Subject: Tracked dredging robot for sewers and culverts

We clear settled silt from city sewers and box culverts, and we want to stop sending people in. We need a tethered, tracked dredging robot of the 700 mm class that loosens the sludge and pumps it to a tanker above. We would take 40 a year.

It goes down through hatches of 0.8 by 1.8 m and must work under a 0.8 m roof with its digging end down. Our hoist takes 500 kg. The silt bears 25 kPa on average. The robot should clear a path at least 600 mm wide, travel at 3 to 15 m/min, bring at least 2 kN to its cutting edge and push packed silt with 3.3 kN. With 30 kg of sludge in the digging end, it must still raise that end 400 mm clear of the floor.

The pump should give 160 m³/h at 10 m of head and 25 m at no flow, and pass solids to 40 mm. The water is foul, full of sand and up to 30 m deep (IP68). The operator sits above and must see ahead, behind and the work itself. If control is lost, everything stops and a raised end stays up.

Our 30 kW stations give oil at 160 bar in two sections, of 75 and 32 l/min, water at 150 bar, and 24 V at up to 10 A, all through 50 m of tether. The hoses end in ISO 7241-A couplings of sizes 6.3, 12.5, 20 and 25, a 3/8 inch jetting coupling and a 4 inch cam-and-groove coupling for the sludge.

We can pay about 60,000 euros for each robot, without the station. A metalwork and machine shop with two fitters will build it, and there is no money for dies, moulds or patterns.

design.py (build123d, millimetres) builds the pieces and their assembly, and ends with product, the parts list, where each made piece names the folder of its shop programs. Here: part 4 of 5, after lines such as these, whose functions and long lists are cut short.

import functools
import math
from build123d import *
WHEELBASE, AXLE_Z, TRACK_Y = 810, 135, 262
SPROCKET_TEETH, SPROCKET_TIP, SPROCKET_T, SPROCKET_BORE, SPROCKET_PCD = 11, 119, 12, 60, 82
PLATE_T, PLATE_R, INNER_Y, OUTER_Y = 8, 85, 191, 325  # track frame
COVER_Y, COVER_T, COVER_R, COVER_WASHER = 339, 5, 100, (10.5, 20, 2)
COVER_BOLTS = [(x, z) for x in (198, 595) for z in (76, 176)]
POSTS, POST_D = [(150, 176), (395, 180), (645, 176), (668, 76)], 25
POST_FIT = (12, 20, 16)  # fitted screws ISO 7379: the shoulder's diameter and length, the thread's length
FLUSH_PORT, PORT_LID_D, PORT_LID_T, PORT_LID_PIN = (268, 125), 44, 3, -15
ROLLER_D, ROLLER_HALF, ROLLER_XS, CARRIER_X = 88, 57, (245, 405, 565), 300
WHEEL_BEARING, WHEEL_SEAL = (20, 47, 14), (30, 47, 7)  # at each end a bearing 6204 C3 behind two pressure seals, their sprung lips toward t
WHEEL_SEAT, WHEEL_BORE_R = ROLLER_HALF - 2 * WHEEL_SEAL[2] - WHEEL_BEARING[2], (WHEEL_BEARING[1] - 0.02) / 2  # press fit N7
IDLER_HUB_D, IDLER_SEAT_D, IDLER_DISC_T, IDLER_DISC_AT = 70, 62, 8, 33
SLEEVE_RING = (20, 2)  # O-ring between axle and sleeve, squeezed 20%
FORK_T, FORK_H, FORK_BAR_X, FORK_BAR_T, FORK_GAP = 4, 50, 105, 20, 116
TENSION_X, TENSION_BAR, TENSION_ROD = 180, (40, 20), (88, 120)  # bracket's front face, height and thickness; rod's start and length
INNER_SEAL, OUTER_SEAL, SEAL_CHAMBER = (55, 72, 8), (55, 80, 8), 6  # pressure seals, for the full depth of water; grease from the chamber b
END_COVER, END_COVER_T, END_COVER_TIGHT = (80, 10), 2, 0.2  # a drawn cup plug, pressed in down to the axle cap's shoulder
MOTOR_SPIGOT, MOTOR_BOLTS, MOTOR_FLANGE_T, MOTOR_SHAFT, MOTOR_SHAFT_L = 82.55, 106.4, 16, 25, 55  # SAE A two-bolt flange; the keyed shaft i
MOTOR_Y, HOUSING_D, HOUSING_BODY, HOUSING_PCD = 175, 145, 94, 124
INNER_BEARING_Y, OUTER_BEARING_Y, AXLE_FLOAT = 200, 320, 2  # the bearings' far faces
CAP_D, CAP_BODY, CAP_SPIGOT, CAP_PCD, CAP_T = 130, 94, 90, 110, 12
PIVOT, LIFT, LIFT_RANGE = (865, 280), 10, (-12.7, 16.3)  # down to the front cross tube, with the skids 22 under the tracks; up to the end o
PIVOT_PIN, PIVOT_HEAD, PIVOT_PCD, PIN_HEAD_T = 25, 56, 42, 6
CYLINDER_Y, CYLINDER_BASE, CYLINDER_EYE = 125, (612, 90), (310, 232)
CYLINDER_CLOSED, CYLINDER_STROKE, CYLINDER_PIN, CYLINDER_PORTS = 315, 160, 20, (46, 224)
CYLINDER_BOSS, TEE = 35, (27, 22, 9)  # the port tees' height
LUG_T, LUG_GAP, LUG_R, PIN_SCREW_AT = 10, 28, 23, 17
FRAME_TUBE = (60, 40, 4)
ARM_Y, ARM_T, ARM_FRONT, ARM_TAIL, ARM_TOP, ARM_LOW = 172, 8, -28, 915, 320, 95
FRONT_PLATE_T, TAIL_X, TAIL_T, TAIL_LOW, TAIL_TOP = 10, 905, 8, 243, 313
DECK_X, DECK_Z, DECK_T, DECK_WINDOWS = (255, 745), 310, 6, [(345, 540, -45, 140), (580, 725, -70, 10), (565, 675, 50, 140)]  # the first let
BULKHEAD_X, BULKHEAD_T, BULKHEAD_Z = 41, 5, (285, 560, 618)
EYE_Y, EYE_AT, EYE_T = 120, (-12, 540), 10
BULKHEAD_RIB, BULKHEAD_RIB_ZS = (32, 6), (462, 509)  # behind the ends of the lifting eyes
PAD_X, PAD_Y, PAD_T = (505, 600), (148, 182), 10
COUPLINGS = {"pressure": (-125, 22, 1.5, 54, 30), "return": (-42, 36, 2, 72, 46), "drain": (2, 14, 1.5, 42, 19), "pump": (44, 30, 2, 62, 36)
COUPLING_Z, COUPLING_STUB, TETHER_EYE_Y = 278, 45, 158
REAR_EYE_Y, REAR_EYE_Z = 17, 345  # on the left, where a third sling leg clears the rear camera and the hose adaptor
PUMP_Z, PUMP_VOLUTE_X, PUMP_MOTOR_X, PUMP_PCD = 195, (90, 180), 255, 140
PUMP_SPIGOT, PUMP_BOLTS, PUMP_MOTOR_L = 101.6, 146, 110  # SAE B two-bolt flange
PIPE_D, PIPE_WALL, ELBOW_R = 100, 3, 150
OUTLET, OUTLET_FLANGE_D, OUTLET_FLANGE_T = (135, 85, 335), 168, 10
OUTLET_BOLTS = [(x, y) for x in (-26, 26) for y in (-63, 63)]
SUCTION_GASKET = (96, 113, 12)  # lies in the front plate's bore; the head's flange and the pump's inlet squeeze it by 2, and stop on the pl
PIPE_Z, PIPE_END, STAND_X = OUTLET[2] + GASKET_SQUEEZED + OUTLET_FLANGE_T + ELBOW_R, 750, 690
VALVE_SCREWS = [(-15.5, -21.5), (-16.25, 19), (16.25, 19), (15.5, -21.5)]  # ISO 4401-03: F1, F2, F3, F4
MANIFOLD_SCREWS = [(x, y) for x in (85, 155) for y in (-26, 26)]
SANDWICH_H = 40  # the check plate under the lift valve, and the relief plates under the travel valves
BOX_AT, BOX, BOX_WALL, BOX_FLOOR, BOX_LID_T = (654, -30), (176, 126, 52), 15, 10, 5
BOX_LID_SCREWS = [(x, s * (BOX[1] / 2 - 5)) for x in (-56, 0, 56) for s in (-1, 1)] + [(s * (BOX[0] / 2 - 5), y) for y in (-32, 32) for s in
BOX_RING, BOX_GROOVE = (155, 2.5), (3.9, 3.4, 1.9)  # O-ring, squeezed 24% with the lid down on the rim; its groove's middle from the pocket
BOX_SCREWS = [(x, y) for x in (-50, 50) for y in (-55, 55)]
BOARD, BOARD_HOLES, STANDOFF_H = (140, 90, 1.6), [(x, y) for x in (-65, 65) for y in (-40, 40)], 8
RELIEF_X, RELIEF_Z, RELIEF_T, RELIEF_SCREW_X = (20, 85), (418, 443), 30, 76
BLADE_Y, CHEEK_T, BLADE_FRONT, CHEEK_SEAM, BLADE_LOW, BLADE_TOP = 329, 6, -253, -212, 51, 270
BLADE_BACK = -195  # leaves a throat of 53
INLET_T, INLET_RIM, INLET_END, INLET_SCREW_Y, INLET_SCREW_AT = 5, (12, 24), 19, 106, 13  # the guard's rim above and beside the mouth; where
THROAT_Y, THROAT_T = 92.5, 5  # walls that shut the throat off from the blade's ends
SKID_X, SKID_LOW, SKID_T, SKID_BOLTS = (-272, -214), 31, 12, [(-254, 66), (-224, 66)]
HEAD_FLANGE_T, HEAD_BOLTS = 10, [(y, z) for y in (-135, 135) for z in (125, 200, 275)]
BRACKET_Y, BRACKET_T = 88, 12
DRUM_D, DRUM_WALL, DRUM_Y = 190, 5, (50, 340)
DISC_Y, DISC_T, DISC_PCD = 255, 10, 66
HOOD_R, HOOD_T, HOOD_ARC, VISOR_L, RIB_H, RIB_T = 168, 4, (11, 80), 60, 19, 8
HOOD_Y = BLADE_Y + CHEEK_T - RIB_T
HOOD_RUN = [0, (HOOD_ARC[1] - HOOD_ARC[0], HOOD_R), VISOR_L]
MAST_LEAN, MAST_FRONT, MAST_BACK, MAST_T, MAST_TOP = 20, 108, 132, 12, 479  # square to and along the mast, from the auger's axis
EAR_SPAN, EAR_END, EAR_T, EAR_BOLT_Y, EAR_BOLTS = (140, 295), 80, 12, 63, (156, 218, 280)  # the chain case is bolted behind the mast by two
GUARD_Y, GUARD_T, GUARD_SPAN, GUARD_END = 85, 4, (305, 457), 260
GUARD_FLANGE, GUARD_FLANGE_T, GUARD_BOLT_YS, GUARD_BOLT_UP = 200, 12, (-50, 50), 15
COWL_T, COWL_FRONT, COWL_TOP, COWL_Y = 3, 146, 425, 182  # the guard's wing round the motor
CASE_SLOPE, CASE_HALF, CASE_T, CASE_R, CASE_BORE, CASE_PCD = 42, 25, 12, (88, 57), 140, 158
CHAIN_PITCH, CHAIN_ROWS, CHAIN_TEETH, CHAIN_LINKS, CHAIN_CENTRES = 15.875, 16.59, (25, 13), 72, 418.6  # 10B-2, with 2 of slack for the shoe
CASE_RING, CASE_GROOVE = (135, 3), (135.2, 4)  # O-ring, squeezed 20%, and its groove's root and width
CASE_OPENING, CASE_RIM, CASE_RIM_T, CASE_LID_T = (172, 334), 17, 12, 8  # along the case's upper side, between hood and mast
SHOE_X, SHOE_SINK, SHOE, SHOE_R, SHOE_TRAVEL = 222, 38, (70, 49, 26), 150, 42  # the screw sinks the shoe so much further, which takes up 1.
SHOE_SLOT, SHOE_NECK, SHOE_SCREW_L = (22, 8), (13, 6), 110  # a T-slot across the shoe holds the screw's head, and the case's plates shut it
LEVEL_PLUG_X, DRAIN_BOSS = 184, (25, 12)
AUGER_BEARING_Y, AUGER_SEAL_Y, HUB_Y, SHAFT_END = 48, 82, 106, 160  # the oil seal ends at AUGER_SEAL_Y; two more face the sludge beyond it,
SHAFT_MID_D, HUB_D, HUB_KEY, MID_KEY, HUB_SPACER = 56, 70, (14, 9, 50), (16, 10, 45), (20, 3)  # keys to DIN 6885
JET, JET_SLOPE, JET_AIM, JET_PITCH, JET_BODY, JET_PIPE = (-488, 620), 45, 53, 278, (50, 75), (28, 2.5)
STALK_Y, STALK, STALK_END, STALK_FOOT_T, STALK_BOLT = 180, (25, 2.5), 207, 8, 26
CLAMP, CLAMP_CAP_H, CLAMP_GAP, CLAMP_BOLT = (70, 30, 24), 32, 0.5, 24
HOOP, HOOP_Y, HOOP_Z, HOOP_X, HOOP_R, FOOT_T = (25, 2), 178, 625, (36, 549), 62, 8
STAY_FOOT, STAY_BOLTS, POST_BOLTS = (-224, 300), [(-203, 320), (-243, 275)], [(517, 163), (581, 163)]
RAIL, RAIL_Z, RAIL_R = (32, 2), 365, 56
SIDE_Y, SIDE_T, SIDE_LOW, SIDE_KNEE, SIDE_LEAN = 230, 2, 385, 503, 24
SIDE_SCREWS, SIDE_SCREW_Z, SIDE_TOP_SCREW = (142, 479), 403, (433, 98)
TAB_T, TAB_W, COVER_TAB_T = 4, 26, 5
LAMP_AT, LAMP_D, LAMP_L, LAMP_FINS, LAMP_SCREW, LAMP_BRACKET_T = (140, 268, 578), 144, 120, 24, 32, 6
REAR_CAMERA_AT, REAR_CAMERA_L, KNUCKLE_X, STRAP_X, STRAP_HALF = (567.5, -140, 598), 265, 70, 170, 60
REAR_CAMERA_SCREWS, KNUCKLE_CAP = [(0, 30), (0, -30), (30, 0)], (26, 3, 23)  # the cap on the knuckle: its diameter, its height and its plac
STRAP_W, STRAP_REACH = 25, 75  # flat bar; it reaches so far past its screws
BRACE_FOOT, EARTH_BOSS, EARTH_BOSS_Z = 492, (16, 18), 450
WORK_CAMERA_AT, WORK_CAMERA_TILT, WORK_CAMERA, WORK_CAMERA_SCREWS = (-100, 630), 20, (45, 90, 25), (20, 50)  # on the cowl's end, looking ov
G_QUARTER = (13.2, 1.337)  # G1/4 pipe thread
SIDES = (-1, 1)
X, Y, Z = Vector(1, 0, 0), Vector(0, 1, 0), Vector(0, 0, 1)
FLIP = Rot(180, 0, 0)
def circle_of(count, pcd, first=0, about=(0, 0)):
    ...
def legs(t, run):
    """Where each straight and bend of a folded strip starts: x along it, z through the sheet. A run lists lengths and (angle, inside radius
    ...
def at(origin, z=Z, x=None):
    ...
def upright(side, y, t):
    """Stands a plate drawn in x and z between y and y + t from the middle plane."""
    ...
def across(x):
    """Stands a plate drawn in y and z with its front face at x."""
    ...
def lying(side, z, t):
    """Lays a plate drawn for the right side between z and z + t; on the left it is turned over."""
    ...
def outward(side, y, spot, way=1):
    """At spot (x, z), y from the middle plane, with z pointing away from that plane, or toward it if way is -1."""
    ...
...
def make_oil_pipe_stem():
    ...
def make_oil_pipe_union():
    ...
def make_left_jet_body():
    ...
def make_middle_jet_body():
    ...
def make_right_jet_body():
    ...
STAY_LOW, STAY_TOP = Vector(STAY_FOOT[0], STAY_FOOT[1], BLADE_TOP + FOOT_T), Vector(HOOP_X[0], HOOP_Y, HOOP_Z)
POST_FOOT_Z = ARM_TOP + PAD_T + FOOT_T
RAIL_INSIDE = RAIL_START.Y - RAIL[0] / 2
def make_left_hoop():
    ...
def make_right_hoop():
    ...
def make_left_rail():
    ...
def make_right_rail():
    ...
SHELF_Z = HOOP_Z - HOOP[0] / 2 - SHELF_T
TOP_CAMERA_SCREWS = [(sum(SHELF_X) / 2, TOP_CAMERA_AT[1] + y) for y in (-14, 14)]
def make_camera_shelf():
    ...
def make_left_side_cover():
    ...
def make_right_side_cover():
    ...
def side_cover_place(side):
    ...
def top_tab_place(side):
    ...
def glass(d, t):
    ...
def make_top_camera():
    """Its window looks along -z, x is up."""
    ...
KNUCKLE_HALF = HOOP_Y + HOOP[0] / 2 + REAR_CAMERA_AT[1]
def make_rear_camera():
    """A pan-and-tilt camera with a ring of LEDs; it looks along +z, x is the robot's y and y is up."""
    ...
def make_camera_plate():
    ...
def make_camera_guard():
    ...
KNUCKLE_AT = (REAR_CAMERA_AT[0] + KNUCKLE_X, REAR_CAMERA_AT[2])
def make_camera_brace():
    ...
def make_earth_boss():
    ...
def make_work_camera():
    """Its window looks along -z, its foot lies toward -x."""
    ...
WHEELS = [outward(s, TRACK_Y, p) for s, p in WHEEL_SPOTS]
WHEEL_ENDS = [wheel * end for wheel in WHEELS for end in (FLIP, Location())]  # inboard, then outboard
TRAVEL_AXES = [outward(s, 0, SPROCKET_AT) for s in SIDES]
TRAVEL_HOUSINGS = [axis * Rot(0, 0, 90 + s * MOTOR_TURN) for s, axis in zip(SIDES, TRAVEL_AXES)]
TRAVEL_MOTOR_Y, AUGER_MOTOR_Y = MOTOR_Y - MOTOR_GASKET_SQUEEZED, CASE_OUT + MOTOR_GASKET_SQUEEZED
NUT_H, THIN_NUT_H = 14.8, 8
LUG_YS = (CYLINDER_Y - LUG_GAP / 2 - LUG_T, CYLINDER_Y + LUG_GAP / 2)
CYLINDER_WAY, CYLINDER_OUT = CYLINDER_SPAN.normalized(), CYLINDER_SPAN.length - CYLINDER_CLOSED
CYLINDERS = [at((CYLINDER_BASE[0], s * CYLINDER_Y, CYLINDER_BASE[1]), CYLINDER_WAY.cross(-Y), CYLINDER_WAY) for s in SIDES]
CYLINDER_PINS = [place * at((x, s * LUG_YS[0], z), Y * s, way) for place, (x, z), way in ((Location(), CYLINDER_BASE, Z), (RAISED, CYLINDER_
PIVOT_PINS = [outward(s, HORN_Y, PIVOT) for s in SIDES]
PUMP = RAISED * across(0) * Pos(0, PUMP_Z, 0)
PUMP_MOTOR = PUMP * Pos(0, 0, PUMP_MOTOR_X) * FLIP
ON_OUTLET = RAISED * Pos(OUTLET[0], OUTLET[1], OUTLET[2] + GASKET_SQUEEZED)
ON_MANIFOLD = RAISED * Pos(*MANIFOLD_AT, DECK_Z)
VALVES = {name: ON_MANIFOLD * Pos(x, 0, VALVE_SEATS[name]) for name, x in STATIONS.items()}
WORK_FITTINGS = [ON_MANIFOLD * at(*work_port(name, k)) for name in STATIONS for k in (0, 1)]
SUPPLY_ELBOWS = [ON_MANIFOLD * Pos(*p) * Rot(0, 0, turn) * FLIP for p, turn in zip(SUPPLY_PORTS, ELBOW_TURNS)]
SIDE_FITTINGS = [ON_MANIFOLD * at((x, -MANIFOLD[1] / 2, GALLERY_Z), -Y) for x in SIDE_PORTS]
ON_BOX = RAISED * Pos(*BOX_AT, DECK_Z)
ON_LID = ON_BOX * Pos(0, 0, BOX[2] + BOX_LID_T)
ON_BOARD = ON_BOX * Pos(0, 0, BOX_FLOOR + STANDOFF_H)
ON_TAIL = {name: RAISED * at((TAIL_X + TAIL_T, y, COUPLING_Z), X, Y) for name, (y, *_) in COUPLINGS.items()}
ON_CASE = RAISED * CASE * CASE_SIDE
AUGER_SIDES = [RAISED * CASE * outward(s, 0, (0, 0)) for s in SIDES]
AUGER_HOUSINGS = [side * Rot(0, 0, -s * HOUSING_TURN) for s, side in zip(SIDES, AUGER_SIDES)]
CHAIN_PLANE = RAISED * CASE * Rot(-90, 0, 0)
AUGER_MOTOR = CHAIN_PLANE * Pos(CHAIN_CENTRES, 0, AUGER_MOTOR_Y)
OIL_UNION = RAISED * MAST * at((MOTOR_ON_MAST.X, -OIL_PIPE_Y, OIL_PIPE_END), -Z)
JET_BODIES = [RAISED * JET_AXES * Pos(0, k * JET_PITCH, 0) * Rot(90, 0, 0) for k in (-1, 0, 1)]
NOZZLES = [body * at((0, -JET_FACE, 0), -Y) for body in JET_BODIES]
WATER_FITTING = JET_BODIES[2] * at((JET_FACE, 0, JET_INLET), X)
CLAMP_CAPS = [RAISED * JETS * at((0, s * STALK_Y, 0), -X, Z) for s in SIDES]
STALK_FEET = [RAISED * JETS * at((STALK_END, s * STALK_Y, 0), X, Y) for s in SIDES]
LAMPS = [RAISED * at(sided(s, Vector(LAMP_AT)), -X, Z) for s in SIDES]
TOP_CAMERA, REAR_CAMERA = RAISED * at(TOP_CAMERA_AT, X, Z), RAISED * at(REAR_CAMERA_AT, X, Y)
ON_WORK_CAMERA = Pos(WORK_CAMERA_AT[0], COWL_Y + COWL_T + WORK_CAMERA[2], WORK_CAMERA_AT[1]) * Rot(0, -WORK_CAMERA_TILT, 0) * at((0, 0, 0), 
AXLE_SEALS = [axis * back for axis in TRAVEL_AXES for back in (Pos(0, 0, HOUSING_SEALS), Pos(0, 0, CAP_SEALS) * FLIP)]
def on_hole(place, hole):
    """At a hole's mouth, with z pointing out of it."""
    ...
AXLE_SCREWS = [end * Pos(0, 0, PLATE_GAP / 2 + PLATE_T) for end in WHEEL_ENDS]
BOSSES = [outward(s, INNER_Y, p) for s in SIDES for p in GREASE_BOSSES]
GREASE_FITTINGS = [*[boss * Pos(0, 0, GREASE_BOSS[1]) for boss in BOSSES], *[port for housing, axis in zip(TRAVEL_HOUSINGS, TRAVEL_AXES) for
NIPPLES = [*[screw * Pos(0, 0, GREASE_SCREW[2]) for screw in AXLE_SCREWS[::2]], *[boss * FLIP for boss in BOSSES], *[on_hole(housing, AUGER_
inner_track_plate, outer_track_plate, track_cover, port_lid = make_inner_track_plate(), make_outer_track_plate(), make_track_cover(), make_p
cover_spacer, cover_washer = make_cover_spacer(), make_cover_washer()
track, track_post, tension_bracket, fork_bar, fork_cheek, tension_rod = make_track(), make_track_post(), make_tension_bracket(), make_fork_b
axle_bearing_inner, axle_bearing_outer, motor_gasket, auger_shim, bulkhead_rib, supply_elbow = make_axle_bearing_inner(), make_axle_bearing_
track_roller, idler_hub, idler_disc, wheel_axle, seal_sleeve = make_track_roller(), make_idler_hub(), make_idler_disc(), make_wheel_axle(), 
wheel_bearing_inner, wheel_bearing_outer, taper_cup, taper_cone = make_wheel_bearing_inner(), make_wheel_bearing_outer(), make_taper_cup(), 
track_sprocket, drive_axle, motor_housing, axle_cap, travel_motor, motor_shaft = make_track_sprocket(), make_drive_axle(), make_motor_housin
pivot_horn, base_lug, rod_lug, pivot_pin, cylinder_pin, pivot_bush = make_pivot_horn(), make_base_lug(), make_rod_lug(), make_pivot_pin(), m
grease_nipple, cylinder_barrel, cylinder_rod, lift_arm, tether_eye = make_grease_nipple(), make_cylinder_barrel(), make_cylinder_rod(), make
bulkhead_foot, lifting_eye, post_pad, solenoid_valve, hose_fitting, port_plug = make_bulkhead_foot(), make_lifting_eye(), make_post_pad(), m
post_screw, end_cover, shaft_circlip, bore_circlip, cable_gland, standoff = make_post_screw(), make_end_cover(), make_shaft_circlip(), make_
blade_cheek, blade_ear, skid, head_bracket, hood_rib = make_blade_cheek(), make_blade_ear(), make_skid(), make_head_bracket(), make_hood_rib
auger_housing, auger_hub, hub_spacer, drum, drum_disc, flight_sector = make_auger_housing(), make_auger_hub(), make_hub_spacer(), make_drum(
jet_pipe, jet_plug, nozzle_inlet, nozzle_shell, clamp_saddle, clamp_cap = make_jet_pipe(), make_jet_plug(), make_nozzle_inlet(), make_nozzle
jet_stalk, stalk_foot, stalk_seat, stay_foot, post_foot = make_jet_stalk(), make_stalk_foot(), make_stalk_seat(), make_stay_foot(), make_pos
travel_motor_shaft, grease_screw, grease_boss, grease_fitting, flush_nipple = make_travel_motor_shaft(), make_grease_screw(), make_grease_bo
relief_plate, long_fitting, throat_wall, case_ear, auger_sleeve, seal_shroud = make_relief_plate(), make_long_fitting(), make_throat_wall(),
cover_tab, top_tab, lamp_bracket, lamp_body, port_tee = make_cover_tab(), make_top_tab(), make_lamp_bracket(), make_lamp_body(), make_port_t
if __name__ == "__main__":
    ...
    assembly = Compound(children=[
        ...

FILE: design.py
        *[at((TENSION_X + TENSION_BAR[1] / 2, s * (INNER_Y + PLATE_T), AXLE_Z), Y * s, Z) * tension_bracket for s in SIDES],  # Tension bracket
        *[upright(s, OUTER_Y, PLATE_T) * outer_track_plate for s in SIDES],  # Outer track plate
        *[outward(s, OUTER_Y + PLATE_T, p) * post_screw for s in SIDES for p in POSTS],  # Post screw
        *[upright(s, COVER_Y, COVER_T) * track_cover for s in SIDES],  # Track cover
        *[outward(s, OUTER_Y + PLATE_T, p) * cover_spacer for s in SIDES for p in COVER_BOLTS],  # Cover spacer
        *[outward(s, COVER_Y + COVER_T, p) * cover_washer for s in SIDES for p in COVER_BOLTS],  # Cover washer
        *[outward(s, COVER_Y + COVER_T + COVER_WASHER[2], p) * hex_bolt(10, 20) for s in SIDES for p in COVER_BOLTS],  # Cover bolt
        *[outward(s, COVER_Y + COVER_T, FLUSH_PORT) * port_lid for s in SIDES],  # Port lid
        *[outward(s, COVER_Y + COVER_T, FLUSH_PORT) * Pos(PORT_LID_PIN, 0, PORT_LID_T) * button_screw(5, 8) for s in SIDES],  # Port lid screw
        *[Pos(0, s * TRACK_Y, 0) * Rot(90, 0, 0) * track for s in SIDES],  # Rubber track
        *[wheel * track_roller for wheel in WHEELS[:-2]],  # Track roller
        *[wheel * idler_hub for wheel in WHEELS[-2:]],  # Idler hub
        *[end * Pos(0, 0, IDLER_DISC_AT) * idler_disc for end in WHEEL_ENDS[-4:]],  # Idler disc
        *[wheel * wheel_axle for wheel in WHEELS],  # Wheel axle
        *[end * Pos(0, 0, WHEEL_SEAT) * wheel_bearing_inner for end in WHEEL_ENDS],  # Wheel bearing inner ring
        *[end * Pos(0, 0, WHEEL_SEAT) * wheel_bearing_outer for end in WHEEL_ENDS],  # Wheel bearing outer ring
        *[end * Pos(0, 0, ROLLER_HALF - n * WHEEL_SEAL[2]) * lip_seal(*WHEEL_SEAL) for end in WHEEL_ENDS for n in (2, 1)],  # Wheel seal
        *[end * Pos(0, 0, WHEEL_SEAT + WHEEL_BEARING[2]) * seal_sleeve for end in WHEEL_ENDS],  # Seal sleeve
        *[end * Pos(0, 0, WHEEL_SEAT + WHEEL_BEARING[2] + SLEEVE_RECESS[1] / 2) * o_ring(*SLEEVE_RING) for end in WHEEL_ENDS],  # Sleeve ring
        *[place * button_screw(10, 25) for place in AXLE_SCREWS[1::2]],  # Axle screw
        *[place * grease_screw for place in AXLE_SCREWS[::2]],  # Grease screw
        *[place * grease_boss for place in BOSSES],  # Grease boss
        *[place * grease_fitting for place in GREASE_FITTINGS],  # Grease fitting
        *[place * flush_nipple for place in NIPPLES],  # Flush nipple
        *[at((FORK_BAR_X + FORK_BAR_T / 2, s * TRACK_Y - FORK_GAP / 2, AXLE_Z), Y, Z) * fork_bar for s in SIDES],  # Fork bar
        *[Pos(0, s * TRACK_Y, 0) * outward(end, FORK_GAP / 2, IDLER_AT) * fork_cheek for s in SIDES for end in SIDES],  # Fork cheek
        *[at((TENSION_ROD[0], s * TRACK_Y, AXLE_Z), -X) * tension_rod for s in SIDES],  # Tension rod
        *[at((x, s * TRACK_Y, AXLE_Z), X, Y) * nut(16, 24, NUT_H) for s in SIDES for x in (FORK_BAR_X - NUT_H, TENSION_X - NUT_H)],  # Tension nut
        *[at((TENSION_X - NUT_H - THIN_NUT_H, s * TRACK_Y, AXLE_Z), X, Y) * nut(16, 24, THIN_NUT_H) for s in SIDES],  # Tension lock nut
        *[housing * motor_housing for housing in TRAVEL_HOUSINGS],  # Motor housing
        *[housing * Pos(*p, INNER_Y + PLATE_T) * cap_screw(10, 20) for housing in TRAVEL_HOUSINGS for p in circle_of(4, HOUSING_PCD, 45)],  # Housing screw
        *[housing * Pos(0, 0, MOTOR_Y) * FLIP * motor_gasket for housing in TRAVEL_HOUSINGS],  # Travel motor gasket
        *[housing * Pos(0, 0, TRAVEL_MOTOR_Y) * travel_motor for housing in TRAVEL_HOUSINGS],  # Travel motor
        *[axis * Pos(0, 0, TRAVEL_MOTOR_Y) * travel_motor_shaft for axis in TRAVEL_AXES],  # Travel motor shaft
        *[housing * Pos(*p, TRAVEL_MOTOR_Y - MOTOR_FLANGE_T) * FLIP * cap_screw(12, 30) for housing in TRAVEL_HOUSINGS for p in circle_of(2, MOTOR_BOLTS)],  # Travel motor screw
        *[axis * drive_axle for axis in TRAVEL_AXES],  # Drive axle
        *[upright(s, AXLE_FACE, SPROCKET_T) * Pos(*SPROCKET_AT) * track_sprocket for s in SIDES],  # Track sprocket
        *[axis * Pos(*p, AXLE_FACE + SPROCKET_T) * hex_bolt(10, 25) for axis in TRAVEL_AXES for p in circle_of(6, SPROCKET_PCD)],  # Sprocket bolt
        *[axis * seat * axle_bearing_outer for axis in TRAVEL_AXES for seat in (Pos(0, 0, INNER_BEARING_Y), Pos(0, 0, OUTER_BEARING_Y) * FLIP)],  # Axle bearing outer ring
        *[axis * seat * axle_bearing_inner for axis in TRAVEL_AXES for seat in (Pos(0, 0, INNER_BEARING_Y), Pos(0, 0, OUTER_BEARING_Y) * FLIP)],  # Axle bearing inner ring
        *[axis * Pos(0, 0, INNER_BEARING_Y) * FLIP * shaft_circlip for axis in TRAVEL_AXES],  # Shaft circlip
        *[axis * Pos(0, 0, INNER_BEARING_Y) * FLIP * bore_circlip for axis in TRAVEL_AXES],  # Bore circlip
        *[back * lip_seal(*INNER_SEAL) for back in AXLE_SEALS],  # Inner axle seal
        *[back * Pos(0, 0, SEAL_STEP) * lip_seal(*OUTER_SEAL) for back in AXLE_SEALS],  # Axle seal
        *[axis * axle_cap for axis in TRAVEL_AXES],  # Axle cap
        *[axis * Pos(0, 0, CAP_END - END_COVER[1]) * end_cover for axis in TRAVEL_AXES],  # End cover
        *[axis * Pos(*p, OUTER_Y + PLATE_T) * button_screw(10, 20) for axis in TRAVEL_AXES for p in circle_of(4, CAP_PCD, 45)],  # Cap screw

        *[place * pivot_pin for place in PIVOT_PINS],  # Pivot pin
        *[place * Pos(*p, -PIN_HEAD_T) * FLIP * cap_screw(6, 16) for place in PIVOT_PINS for p in circle_of(3, PIVOT_PCD)],  # Pivot pin screw
        *[place * Pos(0, 0, PIVOT_PIN_L) * grease_nipple for place in PIVOT_PINS],  # Grease nipple
        *[RAISED * outward(s, ARM_Y, PIVOT) * pivot_bush for s in SIDES],  # Pivot bush
        *[place * cylinder_barrel for place in CYLINDERS],  # Cylinder barrel
        *[place * Pos(CYLINDER_OUT, 0, 0) * cylinder_rod for place in CYLINDERS],  # Cylinder rod
        *[place * Pos(x, 0, CYLINDER_BOSS) * port_tee for place in CYLINDERS for x in CYLINDER_PORTS],  # Port tee
        *[place * cylinder_pin for place in CYLINDER_PINS],  # Cylinder pin
        *[place * Pos(-PIN_SCREW_AT, 0, -PIN_HEAD_T) * FLIP * cap_screw(6, 16) for place in CYLINDER_PINS],  # Cylinder pin screw
        *[RAISED * upright(s, ARM_Y, ARM_T) * lift_arm for s in SIDES],  # Lift arm
        RAISED * across(ARM_FRONT) * make_front_plate(),  # Front plate-1
        RAISED * across(TAIL_X) * make_tail_plate(),  # Tail plate-1
        *[RAISED * upright(s, TETHER_EYE_Y, EYE_T) * Pos(TAIL_X + TAIL_T, COUPLING_Z) * tether_eye for s in SIDES],  # Tether eye
        RAISED * upright(-1, REAR_EYE_Y, EYE_T) * make_rear_lifting_eye(),  # Rear lifting eye-1
        RAISED * at((CYLINDER_EYE[0], 0, DECK_Z - DECK_T - FRAME_TUBE[1] / 2), Y, X) * make_frame_cross_tube(),  # Frame cross tube-1
        *[RAISED * upright(s, y, LUG_T) * Pos(*CYLINDER_EYE) * Rot(0, 0, 90) * rod_lug for s in SIDES for y in LUG_YS],  # Rod lug
        RAISED * Pos(0, 0, DECK_Z - DECK_T) * make_deck(),  # Deck-1
        RAISED * at((BULKHEAD_X + 50, -ARM_Y, 0), Y, -X) * make_bulkhead(),  # Bulkhead-1
        *[RAISED * Pos(BULKHEAD_X + BULKHEAD_T, 0, z) * bulkhead_rib for z in BULKHEAD_RIB_ZS],  # Bulkhead rib
        *[RAISED * upright(s, ARM_Y, ARM_T) * bulkhead_foot for s in SIDES],  # Bulkhead foot
        *[RAISED * upright(s, EYE_Y, EYE_T) * lifting_eye for s in SIDES],  # Lifting eye
        *[RAISED * lying(s, ARM_TOP, PAD_T) * post_pad for s in SIDES],  # Post pad

        PUMP * make_pump_casing(),  # Pump casing-1
        PUMP * make_pump_impeller(),  # Pump impeller-1
        PUMP * Pos(0, 0, ARM_FRONT + (FRONT_PLATE_T - SUCTION_GASKET[2]) / 2) * make_suction_gasket(),  # Suction gasket-1
        *[PUMP * Pos(*p, ARM_FRONT) * FLIP * cap_screw(12, 25) for p in circle_of(4, PUMP_PCD, 45)],  # Pump screw
        PUMP_MOTOR * make_pump_motor(),  # Pump motor-1
        PUMP_MOTOR * motor_shaft,  # Pump motor shaft-1
        *[PUMP_MOTOR * Pos(*p, -MOTOR_FLANGE_T) * FLIP * cap_screw(12, 30) for p in circle_of(2, PUMP_BOLTS)],  # Pump motor screw
        RAISED * Pos(*OUTLET) * make_outlet_gasket(),  # Outlet gasket-1
        ON_OUTLET * make_outlet_flange(),  # Outlet flange-1
        *[ON_OUTLET * Pos(*p, OUTLET_FLANGE_T) * hex_bolt(10, 25) for p in OUTLET_BOLTS],  # Outlet bolt
        ON_OUTLET * Pos(0, 0, OUTLET_FLANGE_T) * make_discharge_elbow(),  # Discharge elbow-1
        RAISED * at((OUTLET[0] + ELBOW_R, OUTLET[1], PIPE_Z), X) * make_discharge_pipe(),  # Discharge pipe-1
        RAISED * at((PIPE_END, OUTLET[1], PIPE_Z), X) * make_hose_adaptor(),  # Hose adaptor-1
        RAISED * Pos(STAND_X, OUTLET[1], DECK_Z) * make_pipe_stand(),  # Pipe stand-1
        *[RAISED * Pos(*p, DECK_Z + TAB_T) * hex_bolt(6, 10) for p in STAND_SCREWS],  # Stand bolt

        ON_MANIFOLD * make_manifold(),  # Manifold-1
        *[ON_MANIFOLD * Pos(*p, -DECK_T) * FLIP * cap_screw(8, 16) for p in MANIFOLD_SCREWS],  # Manifold screw
        *[VALVES[name] * solenoid_valve for name in ("right", "left")],  # Travel valve
        VALVES["auger"] * solenoid_valve,  # Auger valve-1
        VALVES["lift"] * solenoid_valve,  # Lift valve-1
        VALVES["lift"] * Pos(0, 0, -SANDWICH_H) * make_check_plate(),  # Check plate-1
        *[VALVES[name] * Pos(0, 0, -SANDWICH_H) * relief_plate for name in ("right", "left")],  # Relief plate
        *[VALVES["auger"] * Pos(*p, VALVE_H) * cap_screw(5, 50) for p in VALVE_SCREWS],  # Valve screw
        *[valve * Pos(*p, VALVE_H) * cap_screw(5, 90) for name, valve in VALVES.items() if name != "auger" for p in VALVE_SCREWS],  # Long valve screw
        *[place * hose_fitting for place in (*WORK_FITTINGS[:2], WATER_FITTING)],  # Hose fitting
        *[place * long_fitting for place in WORK_FITTINGS[2:]],  # Long hose fitting
        *[place * supply_elbow for place in SUPPLY_ELBOWS],  # Supply elbow
        *[place * port_plug for place in (*[on_hole(ON_MANIFOLD, h) for h in GALLERY_HOLES], ON_CASE * Pos(LEVEL_PLUG_X, 0, CASE_LID_Z), RAISED * CASE * CASE_DRAIN * Pos(0, 0, DRAIN_BOSS[1]))],  # Port plug
        SIDE_FITTINGS[0] * make_test_point(),  # Test point-1
        SIDE_FITTINGS[1] * make_relief_cartridge(),  # Relief cartridge-1
        SIDE_FITTINGS[2] * make_pressure_sensor(),  # Pressure sensor-1
        RAISED * make_auger_relief_valve(),  # Auger relief valve-1
        *[RAISED * outward(-1, ARM_Y + RELIEF_T, (RELIEF_SCREW_X, z)) * cap_screw(5, 35) for z in RELIEF_Z],  # Relief valve screw
        ON_TAIL["pressure"] * coupling("pressure"),  # Pressure coupling-1
        ON_TAIL["return"] * coupling("return"),  # Return coupling-1
        ON_TAIL["drain"] * coupling("drain"),  # Drain coupling-1
        ON_TAIL["pump"] * coupling("pump"),  # Pump coupling-1
        ON_TAIL["water"] * coupling("water"),  # Water coupling-1
        ON_TAIL["tether"] * coupling("tether"),  # Tether socket-1
        ON_TAIL["pressure"] * Pos(0, 0, -TAIL_T) * FLIP * coupling_nut("pressure"),  # Pressure coupling nut-1
        ON_TAIL["return"] * Pos(0, 0, -TAIL_T) * FLIP * coupling_nut("return"),  # Return coupling nut-1
        ON_TAIL["drain"] * Pos(0, 0, -TAIL_T) * FLIP * coupling_nut("drain"),  # Drain coupling nut-1
        ON_TAIL["pump"] * Pos(0, 0, -TAIL_T) * FLIP * coupling_nut("pump"),  # Pump coupling nut-1
        ON_TAIL["water"] * Pos(0, 0, -TAIL_T) * FLIP * coupling_nut("water"),  # Water coupling nut-1
        ON_TAIL["tether"] * Pos(0, 0, -TAIL_T) * FLIP * coupling_nut("tether"),  # Tether socket nut-1
        ON_TAIL["return"] * make_return_tee(),  # Return tee-1
        ON_BOX * make_junction_box(),  # Junction box-1
        *[ON_BOX * Pos(*p, -DECK_T) * FLIP * cap_screw(6, 16) for p in BOX_SCREWS],  # Box screw
        *[ON_BOX * Pos(*p, BOX_FLOOR) * standoff for p in BOARD_HOLES],  # Standoff
        ON_BOARD * make_valve_driver_board(),  # Valve driver board-1
        *[ON_BOARD * Pos(*p, BOARD[2]) * button_screw(3, 6) for p in BOARD_HOLES],  # Board screw
        ON_BOX * Pos(0, 0, BOX[2] - BOX_GROOVE[2] / 2) * make_box_ring(),  # Box ring-1
        ON_LID * Pos(0, 0, -BOX_LID_T) * make_box_lid(),  # Box lid-1
        *[on_hole(ON_BOX, h) * cable_gland for h in GLAND_HOLES],  # Cable gland
        *[ON_LID * Pos(*p) * cap_screw(5, 16) for p in BOX_LID_SCREWS],  # Box lid screw

        RAISED * BLADE * make_blade_skin(),  # Blade skin-1
        RAISED * LIP * make_blade_lip(),  # Blade lip-1
        *[RAISED * upright(s, THROAT_Y, THROAT_T) * throat_wall for s in SIDES],  # Throat wall
        RAISED * BLADE * INLET * make_inlet_guard(),  # Inlet guard-1
        *[RAISED * BLADE * place * Pos(0, 0, -INLET_T - 0.05 * (k > 1)) * FLIP * hex_bolt(6, 10) for k, place in enumerate(INLET_SCREWS)],  # Inlet guard bolt
        RAISED * across(BLADE_BACK) * make_blade_back(),  # Blade back-1
        RAISED * Pos(0, 0, BLADE_TOP - TOP_T) * make_blade_top(),  # Blade top-1
        RAISED * Pos(0, 0, BLADE_LOW) * make_blade_floor(),  # Blade floor-1
        *[RAISED * upright(s, BLADE_Y, CHEEK_T) * blade_cheek for s in SIDES],  # Blade cheek
        *[RAISED * upright(s, BLADE_Y, CHEEK_T) * blade_ear for s in SIDES],  # Blade ear
        *[RAISED * upright(s, BLADE_Y - SKID_T, SKID_T) * skid for s in SIDES],  # Skid
        *[RAISED * outward(s, BLADE_Y + CHEEK_T, p) * hex_bolt(8, 16) for s in SIDES for p in SKID_BOLTS],  # Skid bolt
        RAISED * at((BLADE_BACK + BACK_T, 0, PUMP_Z), X) * make_suction_tube(),  # Suction tube-1
        RAISED * across(HEAD_FLANGE_X) * make_head_flange(),  # Head flange-1
        *[RAISED * at((HEAD_FLANGE_X, *p), -X, Y) * hex_bolt(10, 20) for p in HEAD_BOLTS],  # Head bolt
        *[RAISED * upright(s, BRACKET_Y, BRACKET_T) * head_bracket for s in SIDES],  # Head bracket
        RAISED * HOOD * make_hood(),  # Hood-1
        *[RAISED * ON_AUGER * upright(s, HOOD_Y, RIB_T) * hood_rib for s in SIDES],  # Hood rib
        RAISED * HOOD * legs(HOOD_T, HOOD_RUN)[-1] * at((0, 0, HOOD_T), X, -Z) * make_visor_bar(),  # Visor bar-1
        RAISED * MAST * across(MAST_BACK - MAST_T) * make_mast_plate(),  # Mast plate-1
        RAISED * CASE * upright(-1, CASE_HALF, CASE_T) * make_left_case_plate(),  # Left case plate-1
        RAISED * CASE * upright(1, CASE_HALF, CASE_T) * make_right_case_plate(),  # Right case plate-1
        *[RAISED * MAST * at((MAST_BACK + (1 - s) * EAR_T / 2, 0, 0), X * s, Y * s) * case_ear for s in SIDES],  # Case ear
        *[RAISED * MAST * at((MAST_BACK + EAR_T, s * EAR_BOLT_Y, m), X, Y) * hex_bolt(10, 25) for s in SIDES for m in EAR_BOLTS],  # Case bolt
        RAISED * CASE * BAND * make_case_band(),  # Case band-1
        RAISED * CASE * CASE_DRAIN * make_drain_boss(),  # Drain boss-1
        ON_CASE * make_case_rim(),  # Case rim-1
        ON_CASE * Pos(0, 0, CASE_RIM_T) * make_case_gasket(),  # Case gasket-1
        ON_CASE * Pos(0, 0, CASE_LID_Z - CASE_LID_T) * make_case_lid(),  # Case lid-1

        *[ON_CASE * Pos(*p, CASE_LID_Z) * cap_screw(6, 16) for p in CASE_LID_SCREWS],  # Case lid screw
        ON_CASE * Pos(SHOE_X, SHOE[1] / 2, -SHOE_SINK) * Rot(90, 0, 0) * make_chain_shoe(),  # Chain shoe-1
        ON_CASE * Pos(SHOE_X, 0, SHOE_FLOOR - SHOE_SINK + HEX_HEAD[12][1]) * FLIP * hex_bolt(12, SHOE_SCREW_L),  # Shoe screw-1
        ON_CASE * Pos(SHOE_X, 0, CASE_LID_Z) * nut(12, 19, SEAL_NUT_H),  # Shoe lock nut-1
        *[ON_CASE * Pos(SHOE_X, 0, CASE_LID_Z + SEAL_NUT_H + SHOE_TRAVEL + k * JAM_NUT_H) * nut(12, 18, JAM_NUT_H) for k in (0, 1)],  # Shoe jam nut
        *[housing * auger_housing for housing in AUGER_HOUSINGS],  # Auger housing
        *[on_hole(housing, AUGER_GREASE_WAYS[1]) * set_screw(6, 5) for housing in AUGER_HOUSINGS],  # Grease way plug
        *[housing * Pos(0, 0, AUGER_FACE) * auger_shim for housing in AUGER_HOUSINGS],  # Auger shim
        *[side * Pos(0, 0, CASE_RING_Y) * o_ring(*CASE_RING) for side in AUGER_SIDES],  # Case ring
        *[housing * Pos(*p, AUGER_FLANGE_Y) * cap_screw(8, 25) for housing in AUGER_HOUSINGS for p in HOUSING_SCREWS],  # Auger housing screw
        *[side * Pos(0, 0, CUP_BACK) * FLIP * taper_cup for side in AUGER_SIDES],  # Auger bearing cup
        *[side * Pos(0, 0, CUP_BACK) * FLIP * taper_cone for side in AUGER_SIDES],  # Auger bearing cone
        *[side * Pos(0, 0, CUP_BACK) * auger_sleeve for side in AUGER_SIDES],  # Auger sleeve
        *[side * Pos(0, 0, AUGER_SEAL_Y) * way * lip_seal(*INNER_SEAL) for side in AUGER_SIDES for way in (FLIP, Location())],  # Inner auger seal
        *[side * Pos(0, 0, AUGER_SEAL_Y + SEAL_STEP) * lip_seal(*OUTER_SEAL) for side in AUGER_SIDES],  # Auger seal
        CHAIN_PLANE * make_auger_shaft(),  # Auger shaft-1
        *[CHAIN_PLANE * at((floor, 0, z), X, Z) * parallel_key(*key) for key, z, floor in SHAFT_KEYS[:2]],  # Hub key
        *[CHAIN_PLANE * at((floor, 0, z), X, Z) * parallel_key(*key) for key, z, floor in SHAFT_KEYS[2:]],  # Sprocket key
        CHAIN_PLANE * make_auger_sprocket(),  # Auger sprocket-1
        CHAIN_PLANE * at((0, SHAFT_MID_D / 2 + 16, SET_SCREW_Z), Y) * set_screw(6, 16),  # Auger set screw-1
        CHAIN_PLANE * make_chain(),  # Roller chain-1
        CHAIN_PLANE * Pos(CHAIN_CENTRES, 0, 0) * make_motor_sprocket(),  # Motor sprocket-1
        CHAIN_PLANE * at((CHAIN_CENTRES, MOTOR_SHAFT / 2 + 10, SET_SCREW_Z), Y) * set_screw(6, 10),  # Motor set screw-1
        CHAIN_PLANE * Pos(CHAIN_CENTRES, 0, CASE_OUT) * motor_gasket,  # Auger motor gasket-1
        AUGER_MOTOR * Rot(0, 180, 0) * make_auger_motor(),  # Auger motor-1
        AUGER_MOTOR * FLIP * motor_shaft,  # Auger motor shaft-1
        *[AUGER_MOTOR * Pos(*p, MOTOR_FLANGE_T) * cap_screw(12, 30) for p in circle_of(2, MOTOR_BOLTS)],  # Auger motor screw
        *[side * auger_hub for side in AUGER_SIDES],  # Auger hub
        *[side * seal_shroud for side in AUGER_SIDES],  # Seal shroud
        *[side * Pos(0, 0, SHAFT_END) * hub_spacer for side in AUGER_SIDES],  # Hub spacer
        *[side * Pos(0, 0, DRUM_Y[0]) * drum for side in AUGER_SIDES],  # Drum
        *[side * Pos(0, 0, DISC_Y) * drum_disc for side in AUGER_SIDES],  # Drum disc
        *[RAISED * place * flight_sector for s in SIDES for place in flight_places(s)],  # Flight sector
        *[side * Pos(*p, DISC_Y + DISC_T) * hex_bolt(10, 20) for side in AUGER_SIDES for p in circle_of(6, DISC_PCD, 30)],  # Drum bolt
        *[side * Pos(0, 0, DISC_Y + DISC_T - DISC_RECESS) * cap_screw(12, 130) for side in AUGER_SIDES],  # Draw screw
        RAISED * MAST * at((0, -GUARD_Y, GUARD_SPAN[0]), Y, Z) * make_motor_guard(),  # Motor guard-1
        RAISED * MAST * at((MAST_BACK + 10.5, 0, GUARD_SPAN[1]), -X, Z) * make_guard_hanger(),  # Guard hanger-1
        *[RAISED * MAST * Pos(MAST_BACK - MAST_T / 2, y, MAST_TOP + GUARD_T + GUARD_BOLT_UP) * hex_bolt(8, 30) for y in GUARD_BOLT_YS],  # Hanger bolt
        *[RAISED * MAST * Pos(MAST_BACK - MAST_T / 2, y, MAST_TOP + GUARD_T) * nut(8, 13, 6.8) for y in GUARD_BOLT_YS],  # Hanger nut
        RAISED * MAST * at((COWL_FRONT, 0, GUARD_SPAN[0]), X, Z) * make_motor_cowl(),  # Motor cowl-1
        RAISED * upright(1, COWL_Y, COWL_T) * make_cowl_end(),  # Cowl end-1
        RAISED * ON_WORK_CAMERA * make_work_camera(),  # Work camera-1
        RAISED * ON_WORK_CAMERA * Pos(0, 0, 2) * glass(30, 4),  # Work camera glass-1
        *[RAISED * ON_WORK_CAMERA * at((-WORK_CAMERA[2] - COWL_T, 0, z), -X) * cap_screw(6, 12) for z in WORK_CAMERA_SCREWS],  # Work camera screw
        RAISED * MAST * across(GUARD_END) * make_guard_flange(),  # Guard flange-1
        RAISED * MAST * across(GUARD_END + GUARD_FLANGE_T) * make_guard_lid(),  # Guard lid-1
        *[RAISED * MAST * across(GUARD_END + 2 * GUARD_FLANGE_T - 2) * Pos(*p) * hex_bolt(8, 20) for p in GUARD_LID_SCREWS],  # Guard lid bolt
        AUGER_SIDES[0] * Pos(CHAIN_CENTRES, 0, CASE_OUT) * make_oil_pipe_stem(),  # Oil pipe stem-1
        RAISED * MAST * Pos(MOTOR_ON_MAST.X, 0, MOTOR_ON_MAST.Z) * make_oil_pipe(),  # Oil pipe-1
        OIL_UNION * make_oil_pipe_union(),  # Oil pipe union-1

        JET_BODIES[0] * make_left_jet_body(),  # Left jet body-1
        JET_BODIES[1] * make_middle_jet_body(),  # Middle jet body-1
        JET_BODIES[2] * make_right_jet_body(),  # Right jet body-1
        *[RAISED * JETS * outward(s, JET_BODY[1] / 2, (0, 0)) * jet_pipe for s in SIDES],  # Jet pipe
        *[RAISED * JETS * outward(s, JET_PITCH + JET_BODY[1] / 2, (0, 0)) * jet_plug for s in SIDES],  # Jet plug
        *[place * nozzle_inlet for place in NOZZLES],  # Nozzle inlet
        *[place * nozzle_shell for place in NOZZLES],  # Nozzle shell
        *[cap * FLIP * clamp_saddle for cap in CLAMP_CAPS],  # Clamp saddle
        *[cap * clamp_cap for cap in CLAMP_CAPS],  # Clamp cap
        *[cap * Pos(s * CLAMP_BOLT, 0, CLAMP[2]) * cap_screw(8, 50) for cap in CLAMP_CAPS for s in SIDES],  # Clamp screw
        *[cap * FLIP * Pos(0, 0, CLAMP[2]) * jet_stalk for cap in CLAMP_CAPS],  # Jet stalk
        *[foot * stalk_foot for foot in STALK_FEET],  # Stalk foot
        *[foot * Pos(0, 0, STALK_FOOT_T) * stalk_seat for foot in STALK_FEET],  # Stalk seat
        *[foot * Pos(s * STALK_BOLT, 0, 0) * FLIP * hex_bolt(8, 16) for foot in STALK_FEET for s in SIDES],  # Stalk bolt

        RAISED * make_left_hoop(),  # Left hoop-1
        RAISED * make_right_hoop(),  # Right hoop-1
        RAISED * make_left_rail(),  # Left rail-1
        RAISED * make_right_rail(),  # Right rail-1
        *[RAISED * lying(s, BLADE_TOP, FOOT_T) * stay_foot for s in SIDES],  # Stay foot
        *[RAISED * lying(s, ARM_TOP + PAD_T, FOOT_T) * post_foot for s in SIDES],  # Post foot
        *[RAISED * Pos(x, s * y, z) * hex_bolt(8, 16) for s in SIDES for spots, z in ((STAY_BOLTS, STAY_LOW.Z), (POST_BOLTS, POST_FOOT_Z)) for x, y in spots],  # Cage bolt
        RAISED * Pos(0, 0, SHELF_Z) * make_camera_shelf(),  # Camera shelf-1
        RAISED * at((HOOP_X[1] + HOOP[0] / 2, -HOOP_Y, EARTH_BOSS_Z), X) * make_earth_boss(),  # Earth boss-1
        *[RAISED * at((x, s * RAIL_INSIDE, RAIL_Z - COVER_TAB_T / 2), Z, Y * -s) * cover_tab for s in SIDES for x in SIDE_SCREWS],  # Cover tab
        *[RAISED * top_tab_place(s) * top_tab for s in SIDES],  # Top tab
        RAISED * side_cover_place(-1) * make_left_side_cover(),  # Left side cover-1
        RAISED * side_cover_place(1) * make_right_side_cover(),  # Right side cover-1
        *[RAISED * place * button_screw(5, 8) for s in SIDES for place in (*[outward(s, SIDE_Y, (x, SIDE_SCREW_Z)) for x in SIDE_SCREWS], top_tab_place(s) * Pos(0, 0, -SIDE_T) * FLIP)],  # Side cover screw
        *[RAISED * at((LAMP_AT[0] + (1 - s) * LAMP_BRACKET_T / 2, 0, 0), X * s, Y * s) * lamp_bracket for s in SIDES],  # Lamp bracket
        *[lamp * lamp_body for lamp in LAMPS],  # Lamp
        *[lamp * Pos(0, 0, LAMP_L - 12) * glass(108, 8) for lamp in LAMPS],  # Lamp glass
        *[lamp * Pos(s * LAMP_SCREW, 0, -LAMP_BRACKET_T) * FLIP * cap_screw(8, 16) for lamp in LAMPS for s in SIDES],  # Lamp screw
        TOP_CAMERA * make_top_camera(),  # Top camera-1
        TOP_CAMERA * Pos(0, 0, 2) * glass(48, 4),  # Top camera glass-1
        *[RAISED * Pos(*p, SHELF_Z) * FLIP * cap_screw(6, 16) for p in TOP_CAMERA_SCREWS],  # Top camera screw
        RAISED * across(HOOP_X[1] + HOOP[0] / 2) * make_camera_plate(),  # Camera plate-1
        RAISED * upright(-1, HOOP_Y + HOOP[0] / 2, TAB_T) * make_camera_brace(),  # Camera brace-1
        REAR_CAMERA * make_rear_camera(),  # Rear camera-1
        REAR_CAMERA * Pos(0, 0, REAR_CAMERA_L - 8) * glass(104, 6),  # Rear camera glass-1
        *[REAR_CAMERA * Pos(*p, HOOP_X[1] + HOOP[0] / 2 - REAR_CAMERA_AT[0]) * FLIP * cap_screw(6, 16) for p in REAR_CAMERA_SCREWS],  # Rear camera screw
        RAISED * outward(-1, HOOP_Y + HOOP[0] / 2 + TAB_T, KNUCKLE_AT) * cap_screw(6, 12),  # Brace screw-1
        REAR_CAMERA * at((STRAP_REACH, STRAP_HALF + TAB_T, STRAP_X), -Y, -X) * make_camera_guard(),  # Camera guard-1
        *[REAR_CAMERA * at((0, s * (STRAP_HALF + TAB_T), STRAP_X), Y * s) * cap_screw(10, 16) for s in SIDES],  # Camera guard bolt
    ])

    # Pieces

    def made(names, material="stainless steel 304", finish="stainless steel"):
        return {name: {"folder": name.lower().replace(" ", "_"), "material": material, "finish": finish} for name in names.split(", ")}

    def bought(names, unit, finish="stainless steel", material="stainless steel 316", **more):
        return {name: {"bought": unit, "finish": finish, "material": material, **more} for name in names.split(", ")}

    def thread(d, pitch, start, way, length, male=False):
        return {"male": male, "d": d, "pitch": pitch, "from": tuple(start), "to": tuple(Vector(start) + way * length)}

    def stud(d, pitch, length):
        return [thread(d, pitch, (0, 0, 0), -Z, length, True)]

    SCREWS = {"ISO4762 M5x16": "Box lid screw", "ISO4762 M5x35": "Relief valve screw", "ISO4762 M5x50": "Valve screw", "ISO4762 M5x90": "Long valve screw", "ISO4762 M6x12": "Brace screw, Work camera screw",
              "ISO4762 M6x16": "Pivot pin screw, Cylinder pin screw, Box screw, Top camera screw, Rear camera screw, Case lid screw", "ISO4762 M8x16": "Manifold screw, Lamp screw",
              "ISO4762 M8x50": "Clamp screw", "ISO4762 M10x16": "Camera guard bolt", "ISO4762 M10x20": "Housing screw", "ISO4762 M12x25": "Pump screw",
              "ISO4762 M12x30": "Travel motor screw, Pump motor screw", "ISO4762 M12x130": "Draw screw", "ISO4017 M6x10": "Stand bolt, Inlet guard bolt", "ISO4017 M8x16": "Skid bolt, Stalk bolt, Cage bolt",
              "ISO4017 M8x20": "Guard lid bolt", "ISO4017 M8x30": "Hanger bolt", "ISO4017 M10x20": "Cover bolt, Drum bolt, Head bolt", "ISO4017 M10x25": "Sprocket bolt, Outlet bolt, Case bolt",
              "ISO7380 M5x8": "Port lid screw, Side cover screw", "ISO7380 M10x20": "Cap screw", "ISO7380 M10x25": "Axle screw", "ISO4026 M6x10": "Motor set screw", "ISO4026 M6x16": "Auger set screw"}
    VALVE_UNITS = {"Travel valve": "proportional 4/3 valve, 4 l/min, closed centre", "Lift valve": "proportional 4/3 valve, 4 l/min, A and B to T at rest", "Auger valve": "proportional 4/3 valve, 16 l/min, closed centre"}
    TAIL_UNITS = {"pressure": ("Pressure coupling", "bulkhead quick coupling ISO 7241-A, size 12.5", 220), "return": ("Return coupling", "bulkhead quick coupling ISO 7241-A, size 25", 560),
                  "drain": ("Drain coupling", "bulkhead quick coupling ISO 7241-A, size 6.3", 90), "pump": ("Pump coupling", "bulkhead quick coupling ISO 7241-A, size 20", 400),
                  "water": ("Water coupling", "bulkhead jetting quick coupling for water, 3/8 inch, 250 bar", 130), "tether": ("Tether socket", "underwater bulkhead socket, keyed, 2 power and 8 signal poles, 24 V 16 A, IP68", 120)}
    TRAVEL_UNIT, AUGER_UNIT = [f"orbital hydraulic motor {size} cm3, SAE A flange, {shaft}, 160 bar, with check valves and a high-pressure shaft seal for 150 bar" for size, shaft in ((200, "1 1/4 inch shaft with 14 splines"), (160, "25 mm keyed shaft"))]
    PRESSURE_LIP = "type ASP with a short, backed lip for 5 bar"
    PUMP_UNIT = "end-suction slurry pump 4 inch, its curve from 25 m at no flow to 160 m3/h at 10 m, with bearing frame and mechanical seal"
    PUMP_MOTOR_UNIT, WORK_CAMERA_UNIT = "hydraulic gear motor 32 cm3, SAE B flange, 25 mm keyed shaft, 160 bar", "underwater wide-angle camera 24 V 3 W, IP68"
    CYLINDER_UNIT, TAPER_UNIT, NOZZLE_UNIT = f"hydraulic cylinder 40/25 x {CYLINDER_STROKE}, eye ends for 20 mm pins, 180 bar", "taper roller bearing 32010, 50 x 80 x 20", "rotary jet nozzle G1/4, 250 bar"
    LAMP_UNIT, TOP_CAMERA_UNIT, REAR_CAMERA_UNIT = "underwater LED lamp 24 V 18 W, IP68", "underwater camera 24 V 3 W, IP68", "underwater pan-and-tilt camera with LED ring 24 V 10 W, IP68"
    PUMP_THREADS = ([thread(12, 1.75, (*p, PUMP_INLET), Z, 18) for p in circle_of(4, PUMP_PCD, 45)] + [thread(12, 1.75, (*p, PUMP_MOTOR_X), -Z, 16) for p in circle_of(2, PUMP_BOLTS)]
                    + [thread(10, 1.5, (OUTLET[1] + y, OUTLET[2] - PUMP_Z, OUTLET[0] + x), -Y, 14) for x, y in OUTLET_BOLTS])
    REAR_CAMERA_THREADS = ([thread(6, 1, (*p, 0), Z, 13) for p in REAR_CAMERA_SCREWS] + [thread(6, 1, (-KNUCKLE_HALF, 0, KNUCKLE_X), X, 12)] + [thread(10, 1.5, (0, s * STRAP_HALF, STRAP_X), Y * -s, 16) for s in SIDES])
    PIECES = {
        **made("Main cross tube, Front cross tube, Pivot horn, Base lug, Inner track plate, Track post, Tension bracket, Outer track plate, Track cover, Cover spacer, Port lid"),
        **made("Track roller, Idler hub, Idler disc, Wheel axle, Fork bar, Fork cheek, Motor housing, Track sprocket, Axle cap, Grease screw, Grease boss"),
        **made("Pivot pin, Cylinder pin, Auger hub, Auger shaft", "stainless steel 420"),  # hardened and tempered to 28 HRC
        **made("Drive axle", "stainless steel 420"),  # from tempered bar, induction-hardened to 50 HRC between the seals
        **made("Seal sleeve, Auger sleeve", "stainless steel 420"),  # 50 HRC, plunge-ground
        **made("Lift arm, Front plate, Tail plate, Tether eye, Frame cross tube, Rod lug, Deck, Bulkhead, Bulkhead rib, Bulkhead foot, Lifting eye, Rear lifting eye, Post pad"),
        **made("Outlet flange, Discharge pipe, Pipe stand, Manifold, Junction box, Box lid"),
        **made("Blade skin, Inlet guard, Throat wall, Blade lip, Blade back, Blade top, Blade floor, Blade cheek, Blade ear, Skid, Suction tube, Head flange, Head bracket, Hood, Hood rib, Visor bar, Mast plate"),
        **made("Left case plate, Right case plate, Case ear, Case band, Case rim, Case lid, Drain boss, Auger housing, Seal shroud, Auger shim, Hub spacer, Motor guard, Motor cowl, Cowl end, Guard hanger, Guard flange, Guard lid, Oil pipe"),
        **made("Left jet body, Middle jet body, Right jet body, Jet pipe, Clamp saddle, Clamp cap, Jet stalk, Stalk foot, Stalk seat"),
        **made("Left hoop, Right hoop, Left rail, Right rail, Stay foot, Post foot, Camera shelf, Cover tab, Top tab, Left side cover, Right side cover, Lamp bracket, Camera plate, Camera brace, Camera guard, Earth boss"),
        **made("Drum, Drum disc, Flight sector", "brass C260", "brass"),
        **made("Pivot bush", "phosphor bronze", "bronze"),
        **made("Chain shoe", "acetal (POM)", "white plastic"),
        **made("Suction gasket, Outlet gasket, Case gasket", "rubber NBR", "black rubber"),
        **made("Valve driver board", "FR4", "green plastic"),
        **{name: piece for size, names in SCREWS.items() for name, piece in bought(names, f"{size} with thread lock").items()},
        **bought("Board screw", "ISO7380 M3x6"), **bought("Tension nut", "ISO4032 M16"), **bought("Tension lock nut", "ISO4035 M16"), **bought("Tension rod", "ROD M16x120"),
        **bought("Auger housing screw", "ISO4762 M8x25 with thread sealant"), **bought("Auger motor screw", "ISO4762 M12x30 with thread sealant"), **bought("Hanger nut", "ISO4032 M8"),
        **bought("Grease way plug", "ISO4026 M6x5 with thread sealant"),
        **bought("Shoe screw", f"ISO4017 M12x{SHOE_SCREW_L}"), **bought("Shoe jam nut", "ISO4035 M12 with thread lock"),  # jammed together: a spanner turns the screw by them
        **bought("Shoe lock nut", "sealing lock nut M12 with a polyamide ring", threads=[thread(12, 1.75, (0, 0, 0), Z, SEAL_NUT_H)]),
        **bought("Post screw", "stainless shoulder screw {} x {}, M10, ISO 7379, with thread lock".format(*POST_FIT), threads=[thread(10, 1.5, (0, 0, -POST_FIT[1]), -Z, POST_FIT[2], True)]),
        **bought("Cover washer", "ISO7089 M10"),
        **bought("Shaft circlip", "shaft circlip DIN 471 45 x 1.75, groove 42.5 x 1.85", "blackened spring steel", "spring steel", grams=8, flexible=True),
        **bought("Bore circlip", "bore circlip DIN 472 75 x 2.5, groove 78 x 2.65", "blackened spring steel", "spring steel", grams=23, flexible=True),
        **bought("Rubber track", "rubber track 150 x 60 x 38", "black rubber", "rubber NR", grams=12000),
        **bought("Wheel bearing inner ring, Wheel bearing outer ring", "ball bearing 6204 C3, 20 x 47 x 14", "steel", "bearing steel 100Cr6"),
        **bought("Axle bearing inner ring, Axle bearing outer ring", "sealed ball bearing 6009-2RS C3, 45 x 75 x 16", "steel", "bearing steel 100Cr6", grams=120),
        **bought("Sleeve ring", "ORING {}x{}".format(*SLEEVE_RING), "black rubber", "rubber NBR"), **bought("Case ring", "ORING {}x{}".format(*CASE_RING), "black rubber", "rubber NBR"),
        **bought("Box ring", "O-ring {} x {}, nbr, 70 Shore A".format(*BOX_RING), "black rubber", "rubber NBR"),
        **bought("Travel motor gasket, Auger motor gasket", "SAE A flange gasket, nbr with aramid fibre, 0.6 thick", "black rubber", "rubber NBR"),
        **bought("Auger bearing cup", TAPER_UNIT, "steel", "bearing steel 100Cr6", grams=126),
        **bought("Auger bearing cone", TAPER_UNIT, "steel", "bearing steel 100Cr6", grams=244),
        **{name: piece for part, size in (("Wheel seal", WHEEL_SEAL), ("Inner axle seal, Inner auger seal", INNER_SEAL), ("Axle seal, Auger seal", OUTER_SEAL))
           for name, piece in bought(part, "rotary shaft seal {} x {} x {}, {}, nbr, with stainless spring".format(*size, PRESSURE_LIP), "black rubber", "rubber NBR").items()},
        **bought("End cover", "stainless cup plug {} x {}, {} thick, with sealant".format(*END_COVER, END_COVER_T)),
        **bought("Travel motor", TRAVEL_UNIT, "black paint", "cast iron", grams=5900), **bought("Travel motor shaft", TRAVEL_UNIT, "steel", "alloy steel 42CrMo4", grams=920),
        **bought("Auger motor", AUGER_UNIT, "black paint", "cast iron", grams=5600), **bought("Auger motor shaft", AUGER_UNIT, "steel", "alloy steel 42CrMo4", grams=800),
        **bought("Pump motor", PUMP_MOTOR_UNIT, "black paint", "cast iron", grams=7400), **bought("Pump motor shaft", PUMP_MOTOR_UNIT, "steel", "alloy steel 42CrMo4", grams=800),
        **bought("Pump casing", PUMP_UNIT, grams=24000, threads=PUMP_THREADS), **bought("Pump impeller", PUMP_UNIT, grams=5000),
        **bought("Cylinder barrel", CYLINDER_UNIT, "black paint", "structural steel S355", grams=2309, threads=[thread(*G_QUARTER, (x, 0, CYLINDER_BOSS), -Z, 12) for x in CYLINDER_PORTS]),
        **bought("Cylinder rod", CYLINDER_UNIT, "chrome", "steel C45", grams=1469), **bought("Port tee", "swivel cross fitting G1/4, spare branches capped", threads=stud(*G_QUARTER, 10)),
        **bought("Grease nipple", "stainless grease nipple M6, DIN 71412 A", threads=stud(6, 1, 5.5)), **bought("Flush nipple", "stainless flush grease nipple M6, DIN 3405 A", threads=stud(6, 1, 5)),
        **bought("Grease fitting", "stainless screw-in fitting M6 for a 6 mm grease line", threads=stud(6, 1, 5)),
        **bought("Discharge elbow", "weld elbow 90 degrees, 100 x 3, radius 150", material="stainless steel 304"),
        **bought("Hose adaptor", "cam-and-groove weld adaptor 4 inch, EN 14420-7"),
        **{name: piece for part, unit in VALVE_UNITS.items() for name, piece in bought(part, f"{unit}, ISO 4401-03, current-controlled coils of 13 ohm and 1 A for 24 V, IP68", "black paint", "cast iron", grams=1900).items()},
        **bought("Check plate", "twin pilot-operated check valve, sandwich plate ISO 4401-03", "black paint", "cast iron", grams=1000),
        **bought("Relief plate", "cross-port relief valve, sandwich plate ISO 4401-03, 155 bar both ways", "black paint", "cast iron", grams=1200),
        **bought("Supply elbow", "swivel elbow M22x1.5 with hose end for a 12 mm bore, and sealing ring", threads=stud(22, 1.5, 14)),
        **bought("Hose fitting", "hose fitting M16x1.5 with sealing ring, swivel nut and ferrule", threads=stud(16, 1.5, 11)),
        **bought("Long hose fitting", "hose fitting M16x1.5 on an extended stud adaptor, with sealing ring, swivel nut and ferrule", threads=stud(16, 1.5, 11)),
        **bought("Port plug", "screw plug DIN908 M16x1.5, hexagon socket 8, with sealing ring", threads=stud(16, 1.5, 12)),
        **bought("Jet plug", "screw plug DIN908 M20x1.5, hexagon socket 10, with sealing ring", threads=stud(20, 1.5, 14)),
        **bought("Test point", "pressure test point M16x1.5 with cap", "red plastic", threads=stud(16, 1.5, 11), grams=90),
        **bought("Relief cartridge", "relief valve cartridge M16x1.5 with a sealed 8 mm nose, 175 bar", threads=stud(16, 1.5, 11), grams=190),
        **bought("Pressure sensor", "pressure sensor 250 bar, 24 V 0.5 W, 4 to 20 mA, M16x1.5, IP68", "red plastic", threads=stud(16, 1.5, 11), grams=110),
        **bought("Auger relief valve", "cross-port relief valve 40 l/min, 110 bar", grams=900),
        **{name: piece for key, (part, unit, grams) in TAIL_UNITS.items() for _, d, pitch, *_ in [COUPLINGS[key]]
           for name, piece in (bought(part, f"{unit}, M{d}x{pitch}", threads=stud(d, pitch, 22) + [thread(30, 2, (0, 0, -22), -Z, COUPLING_STUB - 22, True)] * (key == "return"), grams=grams)
                               | bought(f"{part} nut", f"bulkhead lock nut M{d}x{pitch}", threads=[thread(d, pitch, (0, 0, 0), Z, 8)])).items()},
        **bought("Return tee", "swivel run tee M30x2 with hose ends for bores of 19 and 12", threads=[thread(30, 2, (0, 0, -27), -Z, COUPLING_STUB - 27)], grams=520),
        **bought("Cable gland", "GLAND M12"),
        **bought("Standoff", "brass board pillar M3, 8 high, with 6 mm stud", "brass", "brass C360", threads=[*stud(3, 0.5, 6), thread(3, 0.5, (0, 0, STANDOFF_H), -Z, 6)]),
        **bought("Hub key", "parallel key DIN6885 A {} x {} x {}".format(*HUB_KEY), "steel", "steel C45"), **bought("Sprocket key", "parallel key DIN6885 A {} x {} x {}".format(*MID_KEY), "steel", "steel C45"),
        **bought("Roller chain", "roller chain 10B-2, duplex, 72 pitches with a connecting link", "blackened steel", "steel C45", grams=2100),
        **bought("Auger sprocket", f"sprocket 10B-2, 25 teeth, bore {SHAFT_MID_D} with keyway", "blackened steel", "steel C45", threads=[thread(6, 1, (0, SHAFT_MID_D / 2, SET_SCREW_Z), Y, 16)]),
        **bought("Motor sprocket", "sprocket 10B-2, 13 teeth, bore 25 with keyway", "blackened steel", "steel C45", threads=[thread(6, 1, (0, MOTOR_SHAFT / 2, SET_SCREW_Z), Y, 11)]),
        **bought("Oil pipe stem", "compression fitting 12 mm with long M16x1.5 stud", threads=stud(16, 1.5, CASE_T)),
        **bought("Oil pipe union", "compression fitting 12 mm with capped oil filling nipple"),
        **bought("Nozzle inlet", NOZZLE_UNIT, "brass", "brass CW617N", threads=stud(*G_QUARTER, 11), grams=60), **bought("Nozzle shell", NOZZLE_UNIT, "#1668b8 plastic", "PA6-GF30", grams=160),
